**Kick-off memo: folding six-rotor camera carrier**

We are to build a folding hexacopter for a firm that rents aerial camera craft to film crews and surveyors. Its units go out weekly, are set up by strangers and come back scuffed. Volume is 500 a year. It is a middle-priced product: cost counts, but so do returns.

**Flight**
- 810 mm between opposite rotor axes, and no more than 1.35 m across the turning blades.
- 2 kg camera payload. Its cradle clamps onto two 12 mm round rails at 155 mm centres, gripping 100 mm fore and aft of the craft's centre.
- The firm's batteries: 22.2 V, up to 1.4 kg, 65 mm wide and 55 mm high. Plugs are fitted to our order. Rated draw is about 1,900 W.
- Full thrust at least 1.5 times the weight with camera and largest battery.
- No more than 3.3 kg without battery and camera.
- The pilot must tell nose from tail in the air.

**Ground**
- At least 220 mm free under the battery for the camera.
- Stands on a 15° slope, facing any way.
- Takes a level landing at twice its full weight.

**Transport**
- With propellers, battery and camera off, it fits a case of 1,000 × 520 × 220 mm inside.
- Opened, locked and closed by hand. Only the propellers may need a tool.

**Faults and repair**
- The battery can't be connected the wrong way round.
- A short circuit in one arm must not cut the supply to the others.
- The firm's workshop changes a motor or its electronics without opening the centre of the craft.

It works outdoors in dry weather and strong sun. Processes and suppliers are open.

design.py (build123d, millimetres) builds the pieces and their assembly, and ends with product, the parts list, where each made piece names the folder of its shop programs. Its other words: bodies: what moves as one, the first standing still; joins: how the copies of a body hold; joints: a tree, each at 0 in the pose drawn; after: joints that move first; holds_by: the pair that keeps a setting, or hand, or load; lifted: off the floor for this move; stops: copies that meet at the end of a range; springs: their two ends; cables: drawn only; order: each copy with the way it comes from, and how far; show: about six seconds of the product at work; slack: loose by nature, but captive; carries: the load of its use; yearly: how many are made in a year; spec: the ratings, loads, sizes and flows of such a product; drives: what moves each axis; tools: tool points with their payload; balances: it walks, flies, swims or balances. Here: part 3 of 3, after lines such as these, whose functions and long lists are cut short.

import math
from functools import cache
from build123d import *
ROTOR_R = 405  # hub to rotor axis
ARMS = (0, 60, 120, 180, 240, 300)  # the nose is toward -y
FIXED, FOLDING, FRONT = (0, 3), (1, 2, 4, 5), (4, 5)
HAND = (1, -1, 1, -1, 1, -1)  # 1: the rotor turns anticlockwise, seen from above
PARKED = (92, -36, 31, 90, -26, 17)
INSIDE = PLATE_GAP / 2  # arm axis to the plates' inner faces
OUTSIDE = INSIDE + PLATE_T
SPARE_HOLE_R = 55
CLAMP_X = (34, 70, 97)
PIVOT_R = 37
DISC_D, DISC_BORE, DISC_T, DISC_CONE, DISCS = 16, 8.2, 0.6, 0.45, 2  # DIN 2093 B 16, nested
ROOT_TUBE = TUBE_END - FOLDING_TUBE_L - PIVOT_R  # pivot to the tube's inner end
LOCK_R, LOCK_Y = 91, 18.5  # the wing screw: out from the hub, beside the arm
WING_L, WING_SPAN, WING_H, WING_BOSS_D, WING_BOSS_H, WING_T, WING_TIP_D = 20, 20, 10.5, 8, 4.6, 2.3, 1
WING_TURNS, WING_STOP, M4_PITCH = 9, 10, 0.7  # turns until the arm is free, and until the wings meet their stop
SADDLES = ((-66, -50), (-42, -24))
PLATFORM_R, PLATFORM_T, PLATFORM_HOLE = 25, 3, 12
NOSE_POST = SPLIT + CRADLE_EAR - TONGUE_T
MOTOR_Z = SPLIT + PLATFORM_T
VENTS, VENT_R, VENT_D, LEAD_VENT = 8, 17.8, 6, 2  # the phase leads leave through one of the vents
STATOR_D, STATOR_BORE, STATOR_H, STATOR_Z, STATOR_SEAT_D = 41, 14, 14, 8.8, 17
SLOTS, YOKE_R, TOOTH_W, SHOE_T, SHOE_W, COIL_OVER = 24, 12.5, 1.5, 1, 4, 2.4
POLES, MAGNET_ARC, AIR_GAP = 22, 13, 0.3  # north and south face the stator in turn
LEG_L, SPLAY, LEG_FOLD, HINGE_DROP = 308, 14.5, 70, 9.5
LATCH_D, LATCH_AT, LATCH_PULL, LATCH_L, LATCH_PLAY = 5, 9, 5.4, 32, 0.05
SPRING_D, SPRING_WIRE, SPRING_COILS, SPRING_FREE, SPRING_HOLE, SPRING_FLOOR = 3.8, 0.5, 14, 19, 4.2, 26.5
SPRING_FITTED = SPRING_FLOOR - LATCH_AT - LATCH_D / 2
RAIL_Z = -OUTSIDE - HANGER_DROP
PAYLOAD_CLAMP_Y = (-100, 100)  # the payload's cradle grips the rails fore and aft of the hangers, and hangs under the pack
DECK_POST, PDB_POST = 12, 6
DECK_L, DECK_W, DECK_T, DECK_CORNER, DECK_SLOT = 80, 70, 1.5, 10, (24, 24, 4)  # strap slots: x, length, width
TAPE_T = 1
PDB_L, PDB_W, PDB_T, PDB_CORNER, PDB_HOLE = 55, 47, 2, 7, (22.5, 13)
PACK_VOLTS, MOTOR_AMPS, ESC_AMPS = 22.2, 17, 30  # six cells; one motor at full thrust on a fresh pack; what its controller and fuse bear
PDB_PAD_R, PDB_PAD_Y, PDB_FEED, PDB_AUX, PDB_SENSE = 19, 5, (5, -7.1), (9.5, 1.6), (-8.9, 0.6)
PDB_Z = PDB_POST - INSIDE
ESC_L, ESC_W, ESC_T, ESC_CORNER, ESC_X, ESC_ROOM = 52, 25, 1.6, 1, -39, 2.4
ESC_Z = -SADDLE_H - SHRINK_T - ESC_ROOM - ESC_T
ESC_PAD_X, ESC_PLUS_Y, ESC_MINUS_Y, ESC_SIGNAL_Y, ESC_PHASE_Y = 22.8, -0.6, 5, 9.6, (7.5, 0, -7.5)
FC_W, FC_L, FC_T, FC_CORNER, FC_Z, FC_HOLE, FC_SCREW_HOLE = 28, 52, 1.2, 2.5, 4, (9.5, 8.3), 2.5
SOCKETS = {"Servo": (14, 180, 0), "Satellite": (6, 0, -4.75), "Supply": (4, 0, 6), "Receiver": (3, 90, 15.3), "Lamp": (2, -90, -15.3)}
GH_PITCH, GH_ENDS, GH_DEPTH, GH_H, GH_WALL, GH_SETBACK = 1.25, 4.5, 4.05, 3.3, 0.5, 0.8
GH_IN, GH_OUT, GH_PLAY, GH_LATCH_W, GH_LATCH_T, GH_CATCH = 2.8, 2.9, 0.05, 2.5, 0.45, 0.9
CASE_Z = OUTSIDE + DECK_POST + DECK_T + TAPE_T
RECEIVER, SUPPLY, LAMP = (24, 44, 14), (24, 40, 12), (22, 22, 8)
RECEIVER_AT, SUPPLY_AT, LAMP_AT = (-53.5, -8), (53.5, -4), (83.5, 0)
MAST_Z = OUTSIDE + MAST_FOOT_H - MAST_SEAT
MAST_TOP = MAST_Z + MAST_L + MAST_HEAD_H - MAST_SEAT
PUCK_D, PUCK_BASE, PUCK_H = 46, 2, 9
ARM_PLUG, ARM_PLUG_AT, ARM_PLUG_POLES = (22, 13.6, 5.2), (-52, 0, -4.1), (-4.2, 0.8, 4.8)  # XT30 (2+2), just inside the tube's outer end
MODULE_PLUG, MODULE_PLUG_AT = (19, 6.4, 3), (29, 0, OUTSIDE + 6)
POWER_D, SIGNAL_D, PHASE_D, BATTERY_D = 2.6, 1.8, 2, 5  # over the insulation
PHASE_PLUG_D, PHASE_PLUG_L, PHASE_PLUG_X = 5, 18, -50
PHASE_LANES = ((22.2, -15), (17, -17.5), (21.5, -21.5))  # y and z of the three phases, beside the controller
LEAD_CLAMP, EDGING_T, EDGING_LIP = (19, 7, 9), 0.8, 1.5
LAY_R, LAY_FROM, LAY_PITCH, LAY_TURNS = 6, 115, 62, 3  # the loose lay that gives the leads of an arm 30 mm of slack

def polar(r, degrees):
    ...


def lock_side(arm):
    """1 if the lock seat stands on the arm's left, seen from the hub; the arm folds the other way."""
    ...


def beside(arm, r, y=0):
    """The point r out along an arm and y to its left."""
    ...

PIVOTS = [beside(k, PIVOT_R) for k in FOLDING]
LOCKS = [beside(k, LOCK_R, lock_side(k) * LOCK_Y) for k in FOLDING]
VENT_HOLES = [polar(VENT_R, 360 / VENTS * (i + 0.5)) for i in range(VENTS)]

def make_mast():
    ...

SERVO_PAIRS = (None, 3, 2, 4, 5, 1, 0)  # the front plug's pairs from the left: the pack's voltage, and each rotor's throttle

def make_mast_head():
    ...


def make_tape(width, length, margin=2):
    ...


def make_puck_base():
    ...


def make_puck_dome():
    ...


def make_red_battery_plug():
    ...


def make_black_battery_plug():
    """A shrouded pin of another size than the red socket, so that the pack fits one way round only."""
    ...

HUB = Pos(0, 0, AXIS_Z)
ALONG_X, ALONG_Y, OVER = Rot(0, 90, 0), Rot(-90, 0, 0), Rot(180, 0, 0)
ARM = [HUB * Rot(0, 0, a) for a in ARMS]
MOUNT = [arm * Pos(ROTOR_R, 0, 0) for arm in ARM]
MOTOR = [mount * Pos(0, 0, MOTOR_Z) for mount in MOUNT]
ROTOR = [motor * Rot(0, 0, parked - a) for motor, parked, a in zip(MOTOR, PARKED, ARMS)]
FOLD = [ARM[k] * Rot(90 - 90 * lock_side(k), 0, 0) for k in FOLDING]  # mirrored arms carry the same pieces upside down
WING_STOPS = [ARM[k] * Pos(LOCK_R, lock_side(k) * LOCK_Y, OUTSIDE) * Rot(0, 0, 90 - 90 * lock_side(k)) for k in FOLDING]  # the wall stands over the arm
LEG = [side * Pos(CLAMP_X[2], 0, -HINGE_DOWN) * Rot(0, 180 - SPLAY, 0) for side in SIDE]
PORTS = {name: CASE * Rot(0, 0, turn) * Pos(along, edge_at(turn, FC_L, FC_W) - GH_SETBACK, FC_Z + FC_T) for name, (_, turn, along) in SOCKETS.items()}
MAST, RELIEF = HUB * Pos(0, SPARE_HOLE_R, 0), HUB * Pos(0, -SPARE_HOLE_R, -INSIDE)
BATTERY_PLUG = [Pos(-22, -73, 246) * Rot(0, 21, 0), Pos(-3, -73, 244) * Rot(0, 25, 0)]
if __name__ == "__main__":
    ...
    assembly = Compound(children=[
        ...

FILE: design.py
        MAST * Pos(0, 0, MAST_Z) * make_mast(),  # Mast-1
        MAST * Pos(0, 0, MAST_TOP) * OVER * make_mast_head(),  # Mast head-1
        MAST * Pos(0, 0, MAST_TOP) * make_tape(*LAMP[:2]),  # Square tape-2
        MAST * Pos(0, 0, MAST_TOP + TAPE_T) * make_puck_base(),  # Satellite puck base-1
        MAST * Pos(0, 0, MAST_TOP + TAPE_T + PUCK_BASE) * make_puck_dome(),  # Satellite puck dome-1
        BATTERY_PLUG[0] * make_red_battery_plug(),  # Red battery plug-1
        BATTERY_PLUG[1] * make_black_battery_plug(),  # Black battery plug-1
    ])


# ================================================================ the product
CARBON, ALU, HARD_ALU = "phenolic laminate", "aluminium 6061-T6", "aluminium 7075-T6"
MATT, STEEL, BLUE = "#2e2e30 plastic", "blackened steel", "#3a46c8 rubber"
INSULATION = {"red": "#c0281e rubber", "black": "black rubber"}
ARM_SPAN = math.dist(PIVOTS[0], (ROTOR_R, 0))
ARM_L = ROTOR_R - PIVOT_R
# An arm folds until its motor platform meets that of the fixed arm, two degrees short of parallel.
ARM_MEET = math.asin(PIVOTS[0][1] / ARM_SPAN) - math.acos((ARM_L ** 2 + ARM_SPAN ** 2 - 4 * PLATFORM_R ** 2) / (2 * ARM_L * ARM_SPAN))
ARM_FOLD = math.floor(100 * (ARMS[1] + math.degrees(ARM_MEET))) / 100
SIDES, POLE_COLOURS = ("right", "left"), ("red", "black")


def made(folder, material, finish, **more):
    return {"folder": folder, "material": material, "finish": finish, **more}


def unit(name, material, finish, grams, **more):
    return {"bought": name, "material": material, "finish": finish, "grams": grams, **more}


def thread(male, d, pitch, start, end):
    return {"male": male, "d": d, "pitch": pitch, "from": start, "to": end}


def copies(piece, index=0, each=1):
    """The names of the index-th set of that many copies."""
    return [f"{piece}-{index * each + i + 1}" for i in range(each)]


def one(piece, index=0):
    return copies(piece, index)[0]


def coloured(piece, k):
    return one(f"Orange {piece}", FRONT.index(k)) if k in FRONT else one(f"Black {piece}", k)


def arm_tube(k):
    return one("Fixed arm tube", FIXED.index(k)) if k in FIXED else one("Folding arm tube", FOLDING.index(k))


def nose_posts(k):
    return copies("Orange nose post", FRONT.index(k), 2) if k in FRONT else copies("Nose post", k, 2)


def root_pins(i):
    """Of a folding arm's root and collar; the six of the motor mounts come before them, and the two of the fixed arms after."""
    return copies("Spring pin", len(ARMS) // 2 + i, 2)


def clamp_pin(i):
    return one("Spring pin", len(ARMS) + 2 * len(FOLDING) + i)


def upper_clamp(i, j):
    return one("Half clamp", 4 + len(CLAMP_X) * i + j)


def propeller(k):
    return one("CCW propeller" if HAND[k] > 0 else "CW propeller", k // 2)


def arm_body(k):
    return "hub" if k in FIXED else f"arm {k + 1}"


def point(place, *xyz):
    return [round(v, 3) for v in (place * Pos(*xyz)).position]


def toward(place, *xyz):
    return [round(v, 5) for v in ((place * Pos(*xyz)).position - place.position).normalized()]


def put(names, way=None, travel=30, **more):
    return {"put": [names] if isinstance(names, str) else names, **({"from": way, "travel": travel} if way else {}), **more}


def run(body, place, *stops):
    """Points of a cable, each with its heading, given in one place's frame."""
    return [[body, point(place, *at), toward(place, *way)] for at, way in stops]


PX, NX, PY, NY, PZ, NZ = [1, 0, 0], [-1, 0, 0], [0, 1, 0], [0, -1, 0], [0, 0, 1], [0, 0, -1]


def drive_copies(k):
    """What stands still on the end of an arm."""
    singles = ("Stator core", "Stator winding", "Lead grommet", "Speed controller board", "Gap pad", "Heat spreader", "Capacitor", "Staking bead", "Shrink sleeve", "Cable tie",
               "Spring pin", "Arm plug")
    return [*(coloured(p, k) for p in ("motor mount", "mount cradle", "motor base")), *(one(p, k) for p in singles),
            *(c for p in ("Mount screw", "Nose screw", "Motor screw") for c in copies(p, k, 4)), *nose_posts(k), *copies("Bearing outer ring", k, 2), *copies("Phase plug", k, 3)]


def rotor_copies(k):
    return [coloured("motor bell", k), propeller(k), *(one(p, k) for p in ("Flux ring", "Motor shaft", "Grub screw", "Shaft shim", "Shaft clip", "Propeller cap")),
            *copies("Magnet", k, POLES), *(c for p in ("Bearing inner ring", "Propeller screw") for c in copies(p, k, 2))]


def leg_copies(i):
    return [*(one(p, i) for p in ("Leg socket", "Hinge bush", "Hinge screw", "Latch spring", "Leg tube", "Tee", "Cross sleeve", "Skid")),
            *(c for p in ("Tee bolt", "Tee nut", "Skid bush", "Foot") for c in copies(p, i, 2)), *copies("Tee washer", i, 4)]


def drive_joins(k):
    board_, base_, bell_, ring_, shaft_ = one("Speed controller board", k), coloured("motor base", k), coloured("motor bell", k), one("Flux ring", k), one("Motor shaft", k)
    return [[arm_tube(k), coloured("motor mount", k), "clamp"], [arm_tube(k), coloured("mount cradle", k), "clamp"], [one("Spring pin", k), coloured("motor mount", k), "press"],
            [one("Stator core", k), base_, "glue"], [one("Lead grommet", k), coloured("motor mount", k), "press"], *([c, base_, "press"] for c in copies("Bearing outer ring", k, 2)),
            [ring_, bell_, "glue"], *([c, ring_, "glue"] for c in copies("Magnet", k, POLES)),
            [shaft_, bell_, "press"], [one("Shaft clip", k), shaft_, "snap"],  # collar and clip keep the oiled journal in its bearings
            [one("Gap pad", k), board_, "glue"], [one("Heat spreader", k), one("Gap pad", k), "glue"], [one("Capacitor", k), board_, "solder"],
            *([one("Staking bead", k), c, "glue"] for c in (board_, one("Capacitor", k))),
            [one("Shrink sleeve", k), board_, "crimp"],  # it is shrunk on with hot air
            [one("Cable tie", k), one("Shrink sleeve", k), "tie"], [one("Cable tie", k), arm_tube(k), "tie"]]


def leg_joins(i):
    return [[one("Leg tube", i), one("Leg socket", i), "glue"], [one("Cross sleeve", i), one("Tee", i), "clamp"],
            *([c, one("Latch pin", i), "press"] for c in copies("Latch knob", i, 2)),
            *([c, one(p, i), "press"] for c in copies("Skid bush", i, 2) for p in ("Cross sleeve", "Skid")),
            *([c, one("Skid", i), "press"] for c in copies("Foot", i, 2))]


def fixed_arm_steps(i):
    return [{"group": f"arm {FIXED[i] + 1}", "steps": [put(one("Fixed arm tube", i)), put(upper_clamp(i, 1), PZ), put(clamp_pin(i), PZ)]},
            put(f"@arm {FIXED[i] + 1}", PZ, 40), put([upper_clamp(i, 0), upper_clamp(i, 2)], PZ)]


def folding_arm_steps(i):
    """Root and collar go on the tube; the arm is dropped on its sleeve a little folded, and swung into its seat."""
    k, top = FOLDING[i], toward(FOLD[i], *PZ)
    out, inward, n = toward(ARM[k], *PX), toward(ARM[k], *NX), k + 1
    return [{"group": f"root {n}", "steps": [put(one("Arm root", i)), put(one("Root grommet", i), out)]},
            {"group": f"arm {n}", "steps": [put(arm_tube(k)), put(one("Lock collar", i), inward, 60), put(f"@root {n}", inward), put(root_pins(i), top), put(one("Pinch screw", i), top)]},
            put(f"@arm {n}", PZ, 40, turn={"at": point(HUB, *PIVOTS[i], 0), "axis": [0, 0, -lock_side(k)], "angle": 15}),
            put(one("Spring shim", i), PZ, 10), *(put(c, PZ, 10) for c in copies("Disc spring", i, DISCS))]


def drive_steps(k):
    """Bell, motor, mount and controller are built aside, and then go on their tube."""
    out, inward, n = toward(ARM[k], *PX), toward(ARM[k], *NX), k + 1
    rings = [list(pair) for pair in zip(copies("Bearing outer ring", k, 2), copies("Bearing inner ring", k, 2))]
    return [
        {"group": f"bell {n}", "steps": [put(coloured("motor bell", k)), put(one("Flux ring", k), NZ), put(copies("Magnet", k, POLES), NZ),
                                         put(one("Motor shaft", k), NZ, 20), put(one("Grub screw", k), toward(ROTOR[k], *PY))]},
        {"group": f"drive {n}", "steps": [
            put(coloured("motor base", k)), put(rings[0], NZ, 10), put(rings[1], PZ, 10), put([one("Stator core", k), one("Stator winding", k)], PZ),
            put(f"@bell {n}", PZ, 40), put(one("Shaft shim", k), NZ, 5), put(one("Shaft clip", k), path=[[4.5 * v for v in toward(ROTOR[k], *NX)], [0, 0, -10]]),
            put(coloured("motor mount", k), NZ), put(copies("Motor screw", k, 4), NZ), put(one("Lead grommet", k), NZ),
            put(nose_posts(k), NZ), put(copies("Nose screw", 2 * k, 2), PZ, 40)]},
        {"group": f"controller {n}", "steps": [put(one("Speed controller board", k)), put(one("Capacitor", k), PZ, 10), put(one("Staking bead", k), in_place="poured"),
                                               put(one("Gap pad", k), NZ, 5), put(one("Heat spreader", k), NZ, 5), put(one("Shrink sleeve", k), inward, 60)]},
        put(one("Arm plug", k), out, 50), put(f"@drive {n}", PZ), put(one("Spring pin", k), PZ, 15), put(coloured("mount cradle", k), NZ), put(copies("Mount screw", k, 4), PZ),
        put(copies("Nose screw", 2 * k + 1, 2), NZ), put(f"@controller {n}", NZ), put(one("Cable tie", k), in_place="tied"), put(copies("Phase plug", k, 3), NZ)]


def leg_steps(i):
    leg, n = LEG[i], SIDES[i]
    fore, aft, down, up = (toward(leg, *way) for way in (PY, NY, PZ, NZ))
    pairs = [(p, c, way) for p in ("Latch knob", "Skid bush", "Foot") for c, way in zip(copies(p, i, 2), (fore, aft))]
    knobs, bushes, feet = ([put(c, way, 40) for p, c, way in pairs if p == piece] for piece in ("Latch knob", "Skid bush", "Foot"))
    return [{"group": f"{n} leg", "steps": [
        put(one("Leg socket", i)), put(one("Latch spring", i), up, 35), put(one("Latch pin", i), fore), *knobs, put(one("Leg tube", i), down),
        put(one("Tee", i), down), put(one("Cross sleeve", i), fore, 120),
        put(copies("Tee washer", 2 * i, 2), toward(leg, *NX), 10), put(copies("Tee bolt", i, 2), toward(leg, *NX), 40),
        put(copies("Tee washer", 2 * i + 1, 2), toward(leg, *PX), 10), put(copies("Tee nut", i, 2), toward(leg, *PX), 10), *bushes, put(one("Skid", i), fore, 350), *feet]},
        put(one("Hinge bush", i), fore, 10), put(f"@{n} leg", down), put(one("Hinge screw", i), aft)]


def arm_cables(k):
    """Supply pair and signal lead from the hub, through the tube and its plug, to the controller; three phases from there to the stator."""
    body, arm, mount_, side = arm_body(k), ARM[k], MOUNT[k], -lock_side(k)
    board_top, lane, under, turn_x = PDB_Z + PDB_T, ARM_PLUG_AT[2], ESC_Z - POWER_D / 2, ESC_X + ESC_L / 2 + 1.5
    plug_from, plug_to = (ARM_PLUG_AT[0] + end * ARM_PLUG[0] / 2 for end in (-1, 1))

    def to_controller(pole, y):
        r = (lane - under) / 2
        return run(body, mount_, ((plug_to, pole, lane), PX), ((turn_x, y, lane), PX), ((turn_x + r, y, lane - r), NZ), ((turn_x, y, under), NX), ((ESC_X + ESC_PAD_X, y, under), NX))

    def through_tube(y, z, start, pole):
        turns = [(LAY_FROM + LAY_PITCH * i / 4, start + 90 * i) for i in range(4 * LAY_TURNS + 1)]
        return (run("hub", arm, ((PDB_PAD_R + 8.5, y, z), PX)) + run(body, arm, ((PIVOT_R + ROOT_TUBE + 4, y, z), PX), ((LOCK_R, y, z), PX))
                + run(body, arm, *(((x, *polar(LAY_R, a)), (LAY_PITCH, *polar(math.tau * LAY_R, a + 90))) for x, a in turns)) + run(body, mount_, ((plug_from, pole, lane), PX)))

    cables = []
    for colour, y, start, pole, pad in zip(POLE_COLOURS, (-PDB_PAD_Y, PDB_PAD_Y), (175, 5), ARM_PLUG_POLES, (ESC_PLUS_Y, ESC_MINUS_Y)):
        from_board = run("hub", arm, ((PDB_PAD_R, y, board_top), PZ)) + through_tube(y, board_top + 8.5, start, pole)
        cables += [{"d": POWER_D, "finish": INSULATION[colour], "through": way} for way in (from_board, to_controller(pole, pad))]
    from_port = front_lead(k, 2 if k in FRONT else beside(k, 3, side * PDB_PAD_Y)[1]) + through_tube(side * 4.9, 4.3, 90 - side * 40, ARM_PLUG_POLES[2])
    cables += [{"d": SIGNAL_D, "finish": ("#d2691e rubber", "#a01818 rubber")[k % 2], "through": way} for way in (from_port, to_controller(ARM_PLUG_POLES[2], ESC_SIGNAL_Y))]
    for pad, (beam, z), angle in zip(ESC_PHASE_Y, PHASE_LANES, (210, 90, 330)):
        (x0, y0), (dx, dy) = VENT_HOLES[LEAD_VENT], polar(1.25, angle)
        x, y, far = x0 + dx, y0 + dy, PHASE_PLUG_X - PHASE_PLUG_L
        from_stator = (((x, y, MOTOR_Z + STATOR_Z - COIL_OVER), NZ), ((x, y, z + 7), NZ), ((x - 7, y, z), NX), ((SADDLES[1][0], beam, z), NX), ((PHASE_PLUG_X, beam, z), NX))
        to_board = (((far, beam, z), NX), ((far - 2 - (beam - pad) / 2, (beam + pad) / 2, (z + under) / 2), NY), ((far - 2, pad, under), PX), ((ESC_X - ESC_PAD_X, pad, under), PX))
        cables += [{"d": PHASE_D, "finish": BLUE, "through": run(body, mount_, *stops)} for stops in (from_stator, to_board)]
    return cables


PLUG_END, PLUG_Z = FC_L / 2 - GH_SETBACK + GH_OUT, CASE_Z + FC_Z + FC_T + GH_H / 2


def front_lead(pair, y):
    """From its pair in the flight controller's front plug, round the deck's edge, back under it, and down into the centre hole."""
    x, bend, lane_z = (SERVO_PAIRS.index(pair) - len(SERVO_PAIRS) // 2) * 2 * GH_PITCH, 1 - DECK_W / 2, OUTSIDE + DECK_POST / 2 - 0.5
    r = (PLUG_Z - lane_z) / 2
    return run("hub", HUB, ((x, -PLUG_END, PLUG_Z), NY), ((x, bend, PLUG_Z), NY), ((x, bend - r, PLUG_Z - r), NZ), ((x, bend, lane_z), PY),
               ((x, y - 6.5, lane_z), PY), ((x, y, lane_z - 6.5), NZ))


def module_lead(at, size, port, stops, d=2.2, colour="black", lift=0):
    """From the back of a module on the upper plate, by those stops, to its plug in the flight controller."""
    up = Pos(0, 0, lift)
    return {"d": d, "finish": INSULATION[colour], "through": run("hub", up * HUB, ((at[0], at[1] + size[1] / 2, OUTSIDE + TAPE_T + size[2] / 2), PY), *stops)
            + run("hub", up * PORTS[port], ((0, GH_OUT + 2, GH_H / 2), NY), ((0, GH_OUT, GH_H / 2), NY))}


def battery_lead(plug, side, colour):
    """Up through the front window and the clamp, and in an arch down into the power board's upper face."""
    x, z, r, top = side * PDB_FEED[0], LEAD_CLAMP[2] / 2 - INSIDE, 3 * BATTERY_D, PDB_Z + PDB_T
    return {"d": BATTERY_D, "finish": INSULATION[colour], "through": run(f"{colour} plug", plug, ((0, 0, 0), PZ)) + run(
        "hub", HUB, ((x, -77, z - r), PZ), ((x, r - 77, z), PY), ((x, LEAD_CLAMP[1] / 2 - SPARE_HOLE_R, z), PY), ((x, PDB_FEED[1] - r, top + r), PY), ((x, PDB_FEED[1], top), NZ))}


def supply_leads(side, colour):
    """From the power board up through the centre hole to the plug under the deck, and on to the supply module."""
    x, y, (plug_x, _, z) = PDB_AUX[0], side * PDB_AUX[1], MODULE_PLUG_AT
    ways = ((((x, y, PDB_Z + PDB_T), PZ), ((x, y, z - 8), PZ), ((x + 8, y, z), PX), ((plug_x - MODULE_PLUG[0] / 2, y, z), PX)),
            (((plug_x + MODULE_PLUG[0] / 2, y, z), PX), ((SUPPLY_AT[0] - SUPPLY[0] / 2, y, z), PX)))
    return [{"d": 1.7, "finish": INSULATION[colour], "through": run("hub", HUB, *stops)} for stops in ways]


RECEIVER_NOSE = RECEIVER_AT[1] - RECEIVER[1] / 2
ALIGNED = {f"rotor {k + 1}": (ARMS[k] - PARKED[k]) * HAND[k] % 180 for k in range(6)}  # blades along their arms
UNLOCKED, LATCHES = {f"wing screw {k + 1}": 360 * WING_TURNS for k in FOLDING}, {f"{n} latch": LATCH_PULL for n in SIDES}
FOLDED = {**{f"fold {k + 1}": ARM_FOLD for k in FOLDING}, **{f"{n} leg": LEG_FOLD for n in SIDES}}

product = {
    "name": "Folding carbon hexacopter, 810 mm wheelbase",
    "yearly": 500,
    "balances": True,
    "pieces": {
        "Lower plate": made("lower_plate", CARBON, "#222224 plastic"),

        "Upper plate": made("upper_plate", CARBON, "#222224 plastic"),
        "Deck": made("deck", CARBON, "#55565a plastic"),
        "Battery tray": made("battery_tray", CARBON, "#222224 plastic"),
        "Fixed arm tube": made("fixed_arm_tube", CARBON, MATT),
        "Folding arm tube": made("folding_arm_tube", CARBON, MATT),
        "Leg tube": made("leg_tube", CARBON, MATT),
        "Cross sleeve": made("cross_sleeve", CARBON, MATT),
        "Skid": made("skid", CARBON, MATT),
        "Payload rail": made("payload_rail", CARBON, MATT),
        "Mast": made("mast", CARBON, MATT),
        "Half clamp": made("half_clamp", ALU, "black anodised"),
        "Gear clamp": made("gear_clamp", HARD_ALU, "black anodised"),
        "Arm root": made("arm_root", HARD_ALU, "black anodised"),
        "Lock collar": made("lock_collar", ALU, "black anodised"),
        "Lock seat": made("lock_seat", HARD_ALU, "black anodised"),
        "Wing stop": made("wing_stop", HARD_ALU, "black anodised"),
        "Pivot sleeve": made("pivot_sleeve", "stainless steel 303", "stainless steel"),
        "Rail hanger": made("rail_hanger", ALU, "black anodised"),
        "Rail ring": made("rail_ring", "rubber EPDM", "black rubber"),
        **{f"{colour} {piece}": made(piece.replace(" ", "_"), ALU, f"{colour.lower()} anodised")
           for colour in ("Black", "Orange") for piece in ("motor mount", "mount cradle", "motor base", "motor bell")},
        "Flux ring": made("flux_ring", "mild steel S235", "black paint"),
        "Motor shaft": made("motor_shaft", "stainless steel 420", "stainless steel"),
        "CCW propeller": made("ccw_propeller", "PA6-GF30", "#3c3d40 plastic"),
        "CW propeller": made("cw_propeller", "PA6-GF30", "#3c3d40 plastic"),
        "Propeller cap": made("propeller_cap", ALU, "red anodised"),
        "Leg socket": made("leg_socket", HARD_ALU, "black anodised"),
        "Hinge bush": made("hinge_bush", "stainless steel 303", "stainless steel"),
        "Latch knob": made("latch_knob", "stainless steel 303", "stainless steel"),
        "Latch spring": made("latch_spring", "stainless spring steel 301", "stainless steel"),
        "Tee": made("tee", "PA6-GF30", "black plastic"),
        "Skid bush": made("skid_bush", "rubber EPDM", "black rubber"),
        "Foot": made("foot", "rubber EPDM", "black rubber"),
        "Power board": made("power_board", "FR4", "#c8641e plastic"),
        "Speed controller board": made("speed_controller_board", "FR4", "green plastic"),
        "Flight board": made("flight_board", "FR4", "green plastic"),
        "Heat spreader": made("heat_spreader", "aluminium 5052-H32", "aluminium"),
        "Controller tray": made("controller_tray", "ASA", "#e8b440 plastic"),
        "Controller cover": made("controller_cover", "ASA", "#e8b440 plastic"),
        "Mast foot": made("mast_foot", ALU, "aluminium"),
        "Mast head": made("mast_head", ALU, "aluminium"),

        # Screws without a lock nut go into metal with medium threadlocker. Those that clamp a tube in metal are drawn to 0.6 N m,
        # the pivot bolts to 1.5 (60 MPa under the sleeve's shoulder), and the bolts of tees and clips to 0.25 (12 MPa under their washers).
        **{name: {"bought": size, "finish": STEEL} for name, size in {
            "Clamp bolt": "ISO4762 M3x40", "Pinch screw": "ISO4762 M2.5x8", "Pivot bolt": "ISO4762 M4x40", "Seat screw": "ISO7380 M2.5x8",
            "Mount screw": "ISO4762 M3x20", "Nose screw": "ISO7380 M2.5x6", "Motor screw": "ISO4762 M3x8", "Grub screw": "ISO4026 M2.5x4",
            "Propeller screw": "ISO4762 M3x12", "Hinge screw": "ISO4762 M3x20", "Tee bolt": "ISO4762 M2.5x35", "Hanger screw": "ISO7380 M2.5x6",
            "Post screw": "ISO7380 M3x6", "Board screw": "ISO7380 M3x16", "Lead clamp screw": "ISO7380 M2.5x16",
            "Mast screw": "ISO7380 M2.5x6", "Clip screw": "ISO7380 M4x12", "Case screw": "TAPPING 2.2x9.5"}.items()},
        **{name: {"bought": "ISO10511 M3"} for name in ("Clamp nut", "Board nut")},
        "Clip nut": {"bought": "ISO10511 M4"},
        "Clip washer": {"bought": "ISO7089 M4"},
        "Pivot washer": unit("large washer ISO7093 M4, 12 x 1", "steel", STEEL, 0.8),
        "Tee washer": unit("large washer DIN 9021 M2.5, 8 x 0.8", "steel", STEEL, 0.3),
        **{name: {"bought": "ISO10511 M2.5"} for name in ("Tee nut", "Lead clamp nut")},
        "Latch pin": unit("hardened dowel pin 5 m6 x 32, ISO 8734 C1", "stainless steel 420", "stainless steel", 4.9),
        "Spring pin": unit("slotted spring pin ISO 8752 2 x 4, heavy duty, 2.82 kN", "spring steel", STEEL, 0.06, flexible=True),
        "Shaft clip": {"bought": "DIN6799 3.2"},
        "Bearing outer ring": {"bought": "BEARING 684"},
        "Bearing inner ring": {"bought": "BEARING 684"},
        "Pivot nut": unit("flanged nylon-insert lock nut M4", "aluminium", "#1e9ad6 anodised", 0.6, threads=[thread(False, 4, M4_PITCH, [0, 0, 0], [0, 0, 6])]),
        "Wing screw": unit("wing screw M4 x 20, DIN 316, cone point, with red nylon locking patch all round, 4 to 10 below the wings", "steel", STEEL, 4.2, threads=[thread(True, 4, M4_PITCH, [0, 0, -WING_L], [0, 0, 0])]),
        "Deck post": unit("hexagon standoff M3 x 12, tapped through", "aluminium", "aluminium", 0.7, threads=[thread(False, 3, 0.5, [0, 0, 0], [0, 0, DECK_POST])]),
        "Board post": unit("hexagon standoff M3 x 6, tapped through", "nylon", "black plastic", 0.15, threads=[thread(False, 3, 0.5, [0, 0, 0], [0, 0, PDB_POST])]),
        **{name: unit("hexagon standoff M2.5 x 8, tapped through", "aluminium", finish, 0.4, threads=[thread(False, 2.5, 0.45, [0, 0, 0], [0, 0, NOSE_POST])])
           for name, finish in (("Nose post", "black anodised"), ("Orange nose post", "orange anodised"))},
        # Each pivot drags with about 1.5 N m; the arm's weight gives 1 N m at most, and its rotor 0.39.
        "Thrust washer": unit("friction washer 8.1 x 16 x 0.5, bonded fibre, friction 0.3", "fibre", "#6a5038 plastic", 0.15),
        "Spring shim": unit("shim ring 8 x 14 x 0.5, steel, DIN 988", "steel", "steel", 0.4),
        "Disc spring": unit("disc spring DIN 2093 B, 16 x 8.2 x 0.6, 410 N", "spring steel 51CrV4", STEEL, 0.7, flexible=True),
        "Tray clip": unit("nylon P-clip 12 mm, 10 wide, M4, black", "pa6", "black plastic", 0.95, flexible=True),
        "Battery strap": unit("hook-and-loop battery strap 16 x 300, with buckle, 200 N", "nylon webbing", "black fabric", 5, flexible=True),
        "Battery pad": unit("self-adhesive anti-slip pad 8 x 56 x 1.5", "silicone", "black rubber", 0.7),
        "Shaft shim": unit("shim washer 4 x 5.5 x 0.5", "brass", "brass", 0.05),
        "Stator core": unit("wound stator 4114, 24 slots, 320 rpm/V, 22.2 V 25 A", "electrical steel", "#4a6a50 paint", 62),
        "Stator winding": unit("wound stator 4114, 24 slots, 320 rpm/V, 22.2 V 25 A", "copper", "copper", 29),
        "Magnet": unit("arc magnet N42SH, 14 x 4.8 x 1", "neodymium", "nickel", 0.5),
        "Lead grommet": unit("sleeve grommet 4.8 x 8 for a 6 mm hole", "rubber EPDM", "black rubber", 0.15),
        "Root grommet": unit("sleeve grommet 15.5 x 3.5 for a 17 mm hole", "rubber EPDM", "black rubber", 0.4),
        "Gap pad": unit("self-adhesive thermal pad 34 x 23 x 0.5", "acrylic foam", "grey rubber", 0.8),
        "Capacitor": unit("hybrid polymer capacitor 470 uF 35 V, 5 A ripple, 10 x 16", "aluminium", "black plastic", 2),
        "Staking bead": unit("neutral-cure silicone adhesive, 0.2 ml", "silicone", "black rubber", 0.2),
        "Shrink sleeve": unit("heat-shrink sleeve 25 mm, 52 long", "polyolefin", "black rubber", 1.3, flexible=True),
        "Cable tie": unit("cable tie 3.6 x 200, nylon, 180 N", "pa66", "black plastic", 0.9, flexible=True),
        "Phase plug": unit("bullet connector pair 3.5 mm in sleeves, 40 A", "brass and polyolefin", BLUE, 0.9),
        "Lead clamp": unit("twin cable clamp in two halves, for 5 mm leads, with a centre screw", "nylon", "black plastic", 0.9),
        **{f"{name} edging": unit(f"edge grommet strip for a 2 mm panel, {length} long", "rubber EPDM", "black rubber", 0.5) for name, length in (("Window", 72), ("Centre", 83))},
        **{f"{name} socket": unit(f"latching socket JST GH, {ways} ways, 1.25 mm pitch, side entry, 1 A", "PA9T", "#e8e0cc plastic", round(0.04 * ways + 0.05, 2))
           for name, (ways, *_) in SOCKETS.items()},
        **{f"{name} plug": unit(f"keyed latching plug JST GH, {ways} ways, 1.25 mm pitch, 1 A", "PBT", "#e8e0cc plastic", round(0.03 * ways + 0.03, 2))
           for name, (ways, *_) in SOCKETS.items()},
        "Arm plug": unit("keyed connector pair XT30 (2+2), 30 A and two signal poles", "brass and nylon", "black plastic", 3),
        "Module plug": unit("keyed connector pair JST RCY, 2 ways, 3 A", "nylon", "red plastic", 0.6),
        "Receiver": unit("radio receiver 2.4 GHz, serial output, 5 V 0.1 A", "ABS", "#1c1c1e plastic", 15),
        "Supply module": unit("step-down supply module, 7 to 26 V in, 5 V 3 A out", "ABS", "#303034 plastic", 28),
        "Status lamp": unit("status LED module 3.3 V 12 mA", "PC", "#303034 plastic", 9),
        "Satellite puck base": unit("satellite receiver with compass, 46 mm puck, 5 V 0.1 A", "ABS", "black plastic", 7),
        "Satellite puck dome": unit("satellite receiver with compass, 46 mm puck, 5 V 0.1 A", "ABS", "white plastic", 20),
        **{name: unit(f"double-sided foam tape 1 mm, {size}", "acrylic foam", "grey rubber", 0.4) for name, size in {
            "Controller tape": "11 x 48", "Receiver tape": "20 x 40", "Supply tape": "20 x 36", "Square tape": "18 x 18"}.items()},
        "Red battery plug": unit("battery connector XT150, 6 mm socket in a red sleeve, 150 A", "brass and nylon", "red plastic", 5),
        "Black battery plug": unit("battery connector AS150, 7 mm anti-spark pin in a black shroud, 150 A", "brass and nylon", "black plastic", 6),
    },
    "bodies": {
        "hub": ["Lower plate-1"],
        **{f"arm {k + 1}": [arm_tube(k), *(one(p, i) for p in ("Arm root", "Root grommet", "Lock collar", "Pinch screw")), *root_pins(i), *drive_copies(k)]
           for i, k in enumerate(FOLDING)},
        **{f"wing screw {k + 1}": [one("Wing screw", i)] for i, k in enumerate(FOLDING)},
        **{f"rotor {k + 1}": rotor_copies(k) for k in range(6)},
        **{f"{n} leg": leg_copies(i) for i, n in enumerate(SIDES)},
        **{f"{n} latch": [one("Latch pin", i), *copies("Latch knob", i, 2)] for i, n in enumerate(SIDES)},
        **{f"{colour} plug": [f"{colour.title()} battery plug-1"] for colour in POLE_COLOURS},
    },
    "joins": [
        *([one("Fixed arm tube", i), c, "clamp"] for i in (0, 1) for c in (*copies("Half clamp", i, 2), *(upper_clamp(i, j) for j in range(3)), one("Gear clamp", i))),
        *([clamp_pin(i), upper_clamp(i, 1), "press"] for i in (0, 1)),
        *([one("Folding arm tube", i), one(p, i), kind] for i in range(4) for p, kind in (("Arm root", "clamp"), ("Lock collar", "glue"))),
        *([c, one(p, i), "press"] for i in range(4) for c, p in zip(root_pins(i), ("Arm root", "Lock collar"))),
        *([one("Root grommet", i), one("Arm root", i), "press"] for i in range(4)),
        *(join for k in range(6) for join in drive_joins(k)),
        *(join for i in (0, 1) for join in leg_joins(i)),
        *([one("Rail ring", i), c, kind] for i, rail_ in enumerate((0, 1, 1, 0)) for c, kind in ((one("Rail hanger", i), "snap"), (one("Payload rail", rail_), "press"))),
        *([one("Tray clip", i), one("Payload rail", rail_), "clamp"] for i, rail_ in enumerate((0, 1, 1, 0))),
        *([one(p, i), "Battery tray-1", kind] for i in (0, 1) for p, kind in (("Battery strap", "tie"), ("Battery pad", "glue"))),
        *([tape, c, "glue"] for tape, *both in (
            *((c, "Deck-1", "Controller tray-1") for c in copies("Controller tape", 0, 2)),
            ("Receiver tape-1", "Upper plate-1", "Receiver-1"), ("Supply tape-1", "Upper plate-1", "Supply module-1"),
            ("Square tape-1", "Upper plate-1", "Status lamp-1"), ("Square tape-2", "Mast head-1", "Satellite puck base-1")) for c in both),
        ["Mast-1", "Mast foot-1", "glue"], ["Mast-1", "Mast head-1", "glue"],
        *([c, f"{name} socket-1", kind] for name in SOCKETS for c, kind in (("Flight board-1", "solder"), (f"{name} plug-1", "snap"))),
        ["Window edging-1", "Lower plate-1", "snap"], ["Centre edging-1", "Upper plate-1", "snap"],
    ],
    "joints": [
        *({"name": f"wing screw {k + 1}", "type": "screw", "on": "hub", "moves": f"wing screw {k + 1}", "at": point(HUB, *LOCKS[i], OUTSIDE), "axis": PZ, "pitch": M4_PITCH,
           "range": [0, 360 * WING_STOP]} for i, k in enumerate(FOLDING)),
        *({"name": f"fold {k + 1}", "type": "hinge", "on": "hub", "moves": f"arm {k + 1}", "at": point(HUB, *PIVOTS[i], 0), "axis": [0, 0, -lock_side(k)], "range": [0, ARM_FOLD],
           "after": {f"wing screw {k + 1}": 360 * WING_TURNS, **{f"rotor {j + 1}": ALIGNED[f"rotor {j + 1}"] for j in (k, (k - lock_side(k)) % 6)}},
           "holds_by": [one("Wing screw", i), one("Lock collar", i)]} for i, k in enumerate(FOLDING)),
        *({"name": f"rotor {k + 1}", "type": "hinge", "on": arm_body(k), "moves": f"rotor {k + 1}", "at": point(MOTOR[k], 0, 0, STATOR_Z), "axis": [0, 0, HAND[k]]} for k in range(6)),
        *({"name": f"{n} leg", "type": "hinge", "on": "hub", "moves": f"{n} leg", "at": point(LEG[i], 0, 0, 0), "axis": toward(LEG[i], *NY), "range": [0, LEG_FOLD],
           "after": {f"{n} latch": LATCH_PULL}, "holds_by": [one("Latch pin", i), one("Gear clamp", i)], "lifted": True} for i, n in enumerate(SIDES)),
        *({"name": f"{n} latch", "type": "slide", "on": f"{n} leg", "moves": f"{n} latch", "at": point(LEG[i], 0, 0, LATCH_AT), "axis": toward(LEG[i], *PZ), "range": [0, LATCH_PULL]}
          for i, n in enumerate(SIDES)),
        *({"name": f"{colour} plug", "type": "ball", "on": "hub", "moves": f"{colour} plug", "at": point(plug, 0, 0, 0), "axis": toward(plug, *PZ), "range": [-15, 15], "slack": True}
          for colour, plug in zip(POLE_COLOURS, BATTERY_PLUG)),
    ],
    "stops": [
        *({"joint": f"fold {k + 1}", "at": at, "between": pair} for i, k in enumerate(FOLDING)
          for at, pair in ((0, [one("Lock collar", i), one("Lock seat", i)]), (ARM_FOLD, [coloured("motor mount", j) for j in (k, (k - lock_side(k)) % 6)]))),
        *({"joint": f"{n} leg", "at": at, "between": [one(p, i), one("Gear clamp", i)]} for i, n in enumerate(SIDES) for at, p in ((0, "Leg socket"), (LEG_FOLD, "Latch pin"))),
        *({"joint": f"{n} latch", "at": at, "between": [one("Latch pin", i), one(p, i)]} for i, n in enumerate(SIDES) for at, p in ((0, "Gear clamp"), (LATCH_PULL, "Leg socket"))),
        *({"joint": f"wing screw {k + 1}", "at": at, "between": [one("Wing screw", i), one(p, i)]} for i, k in enumerate(FOLDING)
          for at, p in ((0, "Lock collar"), (360 * WING_STOP, "Wing stop"))),
    ],
    "springs": [{"copy": one("Latch spring", i), "from": [f"{n} leg", point(LEG[i], 0, 0, SPRING_FLOOR)], "to": [f"{n} latch", point(LEG[i], 0, 0, SPRING_FLOOR - SPRING_FITTED)]}
                for i, n in enumerate(SIDES)],
    # 320 rpm/V gives 0.030 N m/A and 7,100 rpm on 22.2 V: 14 A lasting, 25 A for moments.
    "drives": [{"joint": f"rotor {k + 1}", "by": [one("Stator core", k), one("Flux ring", k)], "rated": 0.42, "peak": 0.75, "speed": 42600} for k in range(6)],
    # At full throttle a rotor makes 6,400 rpm, 0.39 N m and 19 N: together 2.1 times the weight with a 0.75 kg pack and the payload.
    # The tray can't slide to trim the craft, so the payload hangs amid its four clamps, on the hub's axis.
    "tools": [{"on": "Payload rail-1", "at": point(HUB, 0, sum(PAYLOAD_CLAMP_Y) / 2, RAIL_Z), "payload_kg": 2}],
    "carries": [{"on": copies("Payload rail", 0, 2), "newtons": 34}, {"on": ["Battery tray-1"], "newtons": 14}],  # the payload with the largest pack; that pack
    # Rails:
    #   22.2 V, 15 A in hover, 29 A with the payload, 86 A at full thrust: a six-cell pack of 5 to 10 Ah, which is strapped under the tray and is not fitted,
    #     through an XT150 socket (plus) and an anti-spark AS150 pin (minus), 10 AWG leads and their clamp to the power board.
    #     Pulling a plug cuts every drive; the main leads have no fuse.
    #   22.2 V, 25 A peak, six times: 30 A fuse, 16 AWG pair inside each arm, keyed plug, 30 A speed controller; three blue phases, each with a plug, to the stator.
    #   5 V, 3 A: 2 A fuse on the pack's side, twin lead with a keyed plug, supply module, 4-way plug and diode of the flight board; its own regulator gives 3.3 V.
    # Signals:
    #   14-way plug, a lead inside each arm: throttle pulses to the six controllers, which find the rotors by their back-EMF.
    #   14-way plug, a lead from the power board: an eleventh of the pack's voltage, for the low-voltage failsafe.
    #   3-way plug: receiver (5 V, USART1; it brings the pilot's disarm command).
    #   6-way plug: satellite puck (5 V, USART6, compass on an I2C bus of its own). 2-way plug: status lamp (3.3 V).
    "cables": [
        *(cable for k in range(6) for cable in arm_cables(k)),
        battery_lead(BATTERY_PLUG[0], -1, "red"), battery_lead(BATTERY_PLUG[1], 1, "black"),
        *(cable for colour, side in zip(POLE_COLOURS, (1, -1)) for cable in supply_leads(side, colour)),
        {"d": SIGNAL_D, "finish": "black rubber", "through": front_lead(None, PDB_SENSE[1]) + run("hub", HUB, ((*PDB_SENSE, PDB_Z + PDB_T), NZ))},
        module_lead(SUPPLY_AT, SUPPLY, "Supply", (((42, 36, 28), (-1, 0.8, 0.3)), ((17, 42, PLUG_Z), NX))),
        module_lead(RECEIVER_AT, RECEIVER, "Receiver", (((-47, 26, 31), (1, 0.3, 0.8)), ((-33, 21, PLUG_Z), (1, -0.8, 0)))),
        *(module_lead(LAMP_AT, LAMP, "Lamp", (((72, 27, 29), (-1, 0.3, 0.4)), ((42, 22, PLUG_Z), (-1, -0.4, 0))), 1.3, colour, side * 0.7) for colour, side in zip(POLE_COLOURS, (1, -1))),
        {"d": 3, "finish": "black rubber", "through": run("hub", PORTS["Satellite"], ((0, GH_OUT, GH_H / 2), PY)) + run(
            "hub", HUB, ((-10, 47, PLUG_Z + 8), (-0.6, 0.7, 0.8)), ((-22, 62, 76), (0, 0.25, 1)), ((-8, 72, MAST_TOP + TAPE_T), (0.7, 0.1, 1)))},
        *({"d": 1.2, "finish": "black rubber", "through": run("hub", HUB, ((RECEIVER_AT[0] + dx, RECEIVER_NOSE, OUTSIDE + 10), NY), ((x, y, OUTSIDE + 11), way))}
          for dx, x, y, way in ((-7, -98, -36, (-1, 0.5, 0)), (5, -62, -62, (-0.8, -1, 0)))),  # the receiver's two aerials
    ],
    "order": [
        put("Lower plate-1"), put(copies("Rail hanger", 0, 4), NZ), put(copies("Hanger screw", 0, 8), PZ), put(copies("Rail ring", 0, 4), NY, 12),
        put(copies("Lock seat", 0, 4), PZ), put(copies("Seat screw", 0, 8), NZ), put(copies("Half clamp", 0, 4), PZ),
        put("Gear clamp-1", PX), put("Gear clamp-2", NX), put("Window edging-1", PZ, 5), put("Lead clamp-1", PZ), put("Lead clamp screw-1", NZ), put("Lead clamp nut-1", PZ),
        # The power board comes with all its leads and their plugs on it; they are drawn through each tube as it is laid in.
        put(copies("Board screw", 0, 4), NZ), put(copies("Board post", 0, 4), PZ), put("Power board-1", PZ), put(copies("Board nut", 0, 4), PZ),
        put(copies("Pivot sleeve", 0, 4), PZ), put(copies("Thrust washer", 0, 4), PZ, 35),
        *(step for i in (0, 1) for step in fixed_arm_steps(i)), *(step for i in range(4) for step in folding_arm_steps(i)),
        {"group": "roof", "steps": [put("Upper plate-1"), put("Centre edging-1", PZ, 5), put("Mast foot-1", PZ), put(copies("Mast screw", 0, 2), NZ)]},
        put("@roof", PZ, 50), put(copies("Clamp bolt", 0, 12), NZ, 45), put(copies("Clamp nut", 0, 8), PZ), put(copies("Deck post", 0, 4), PZ),
        put(copies("Pivot washer", 0, 4), PZ), put(copies("Pivot bolt", 0, 4), PZ, 45), put(copies("Pivot nut", 0, 4), NZ), put(copies("Wing screw", 0, 4), PZ),
        *(put(one("Wing stop", i), toward(place, *NY)) for i, place in enumerate(WING_STOPS)), put(copies("Seat screw", 1, 8), PZ),
        # Each bell with its magnets, and each propeller, is balanced on a stand to 0.3 g mm before it is fitted.
        *(step for k in range(6) for step in drive_steps(k)),
        {"group": "tray", "steps": [put("Battery tray-1"), put(copies("Battery pad", 0, 2), NZ, 5), put(copies("Battery strap", 0, 2), in_place="threaded"), put(copies("Tray clip", 0, 4), NZ),
                                    put(copies("Clip washer", 0, 4), NZ, 10), put(copies("Clip screw", 0, 4), NZ), put(copies("Clip nut", 0, 4), PZ)]},
        put("@tray", NZ), put(copies("Payload rail", 0, 2), NY, 300),  # the clips are drawn tight once the rails are in
        *(step for i in (0, 1) for step in leg_steps(i)),
        put(["Receiver tape-1", "Supply tape-1", "Square tape-1"], PZ), put(["Receiver-1", "Supply module-1", "Status lamp-1"], PZ), put("Module plug-1", PZ),
        put("Deck-1", PZ), put(copies("Post screw", 0, 4), PZ),
        {"group": "flight board", "steps": [put("Flight board-1"), put([f"{name} socket-1" for name in SOCKETS], PZ)]},
        {"group": "flight controller", "steps": [put("Controller tray-1"), put("@flight board", PZ), put("Controller cover-1", PZ), put(copies("Case screw", 0, 4), NZ)]},
        put(copies("Controller tape", 0, 2), PZ), put("@flight controller", PZ), *(put(f"{name} plug-1", toward(port, *PY), 10) for name, port in PORTS.items()),
        put("Mast-1", PZ), put("Mast head-1", PZ), put("Square tape-2", PZ), put(["Satellite puck base-1", "Satellite puck dome-1"], PZ),
        put(["Red battery plug-1", "Black battery plug-1"], NZ),
        put([propeller(k) for k in range(6)], PZ), put(copies("Propeller cap", 0, 6), PZ), put(copies("Propeller screw", 0, 12), PZ),
    ],
    "show": [
        {"move": {name: 1800 + angle for name, angle in ALIGNED.items()}, "seconds": 2.5},
        {"move": {**UNLOCKED, **LATCHES}, "seconds": 0.5},
        {"move": FOLDED, "seconds": 1.3},
        {"move": dict.fromkeys(FOLDED, 0), "seconds": 1.3},
        {"move": dict.fromkeys((*UNLOCKED, *LATCHES), 0), "seconds": 0.5},
    ],
    "spec": {"grams": 2550, "volts": PACK_VOLTS, "watts": 1900},
}
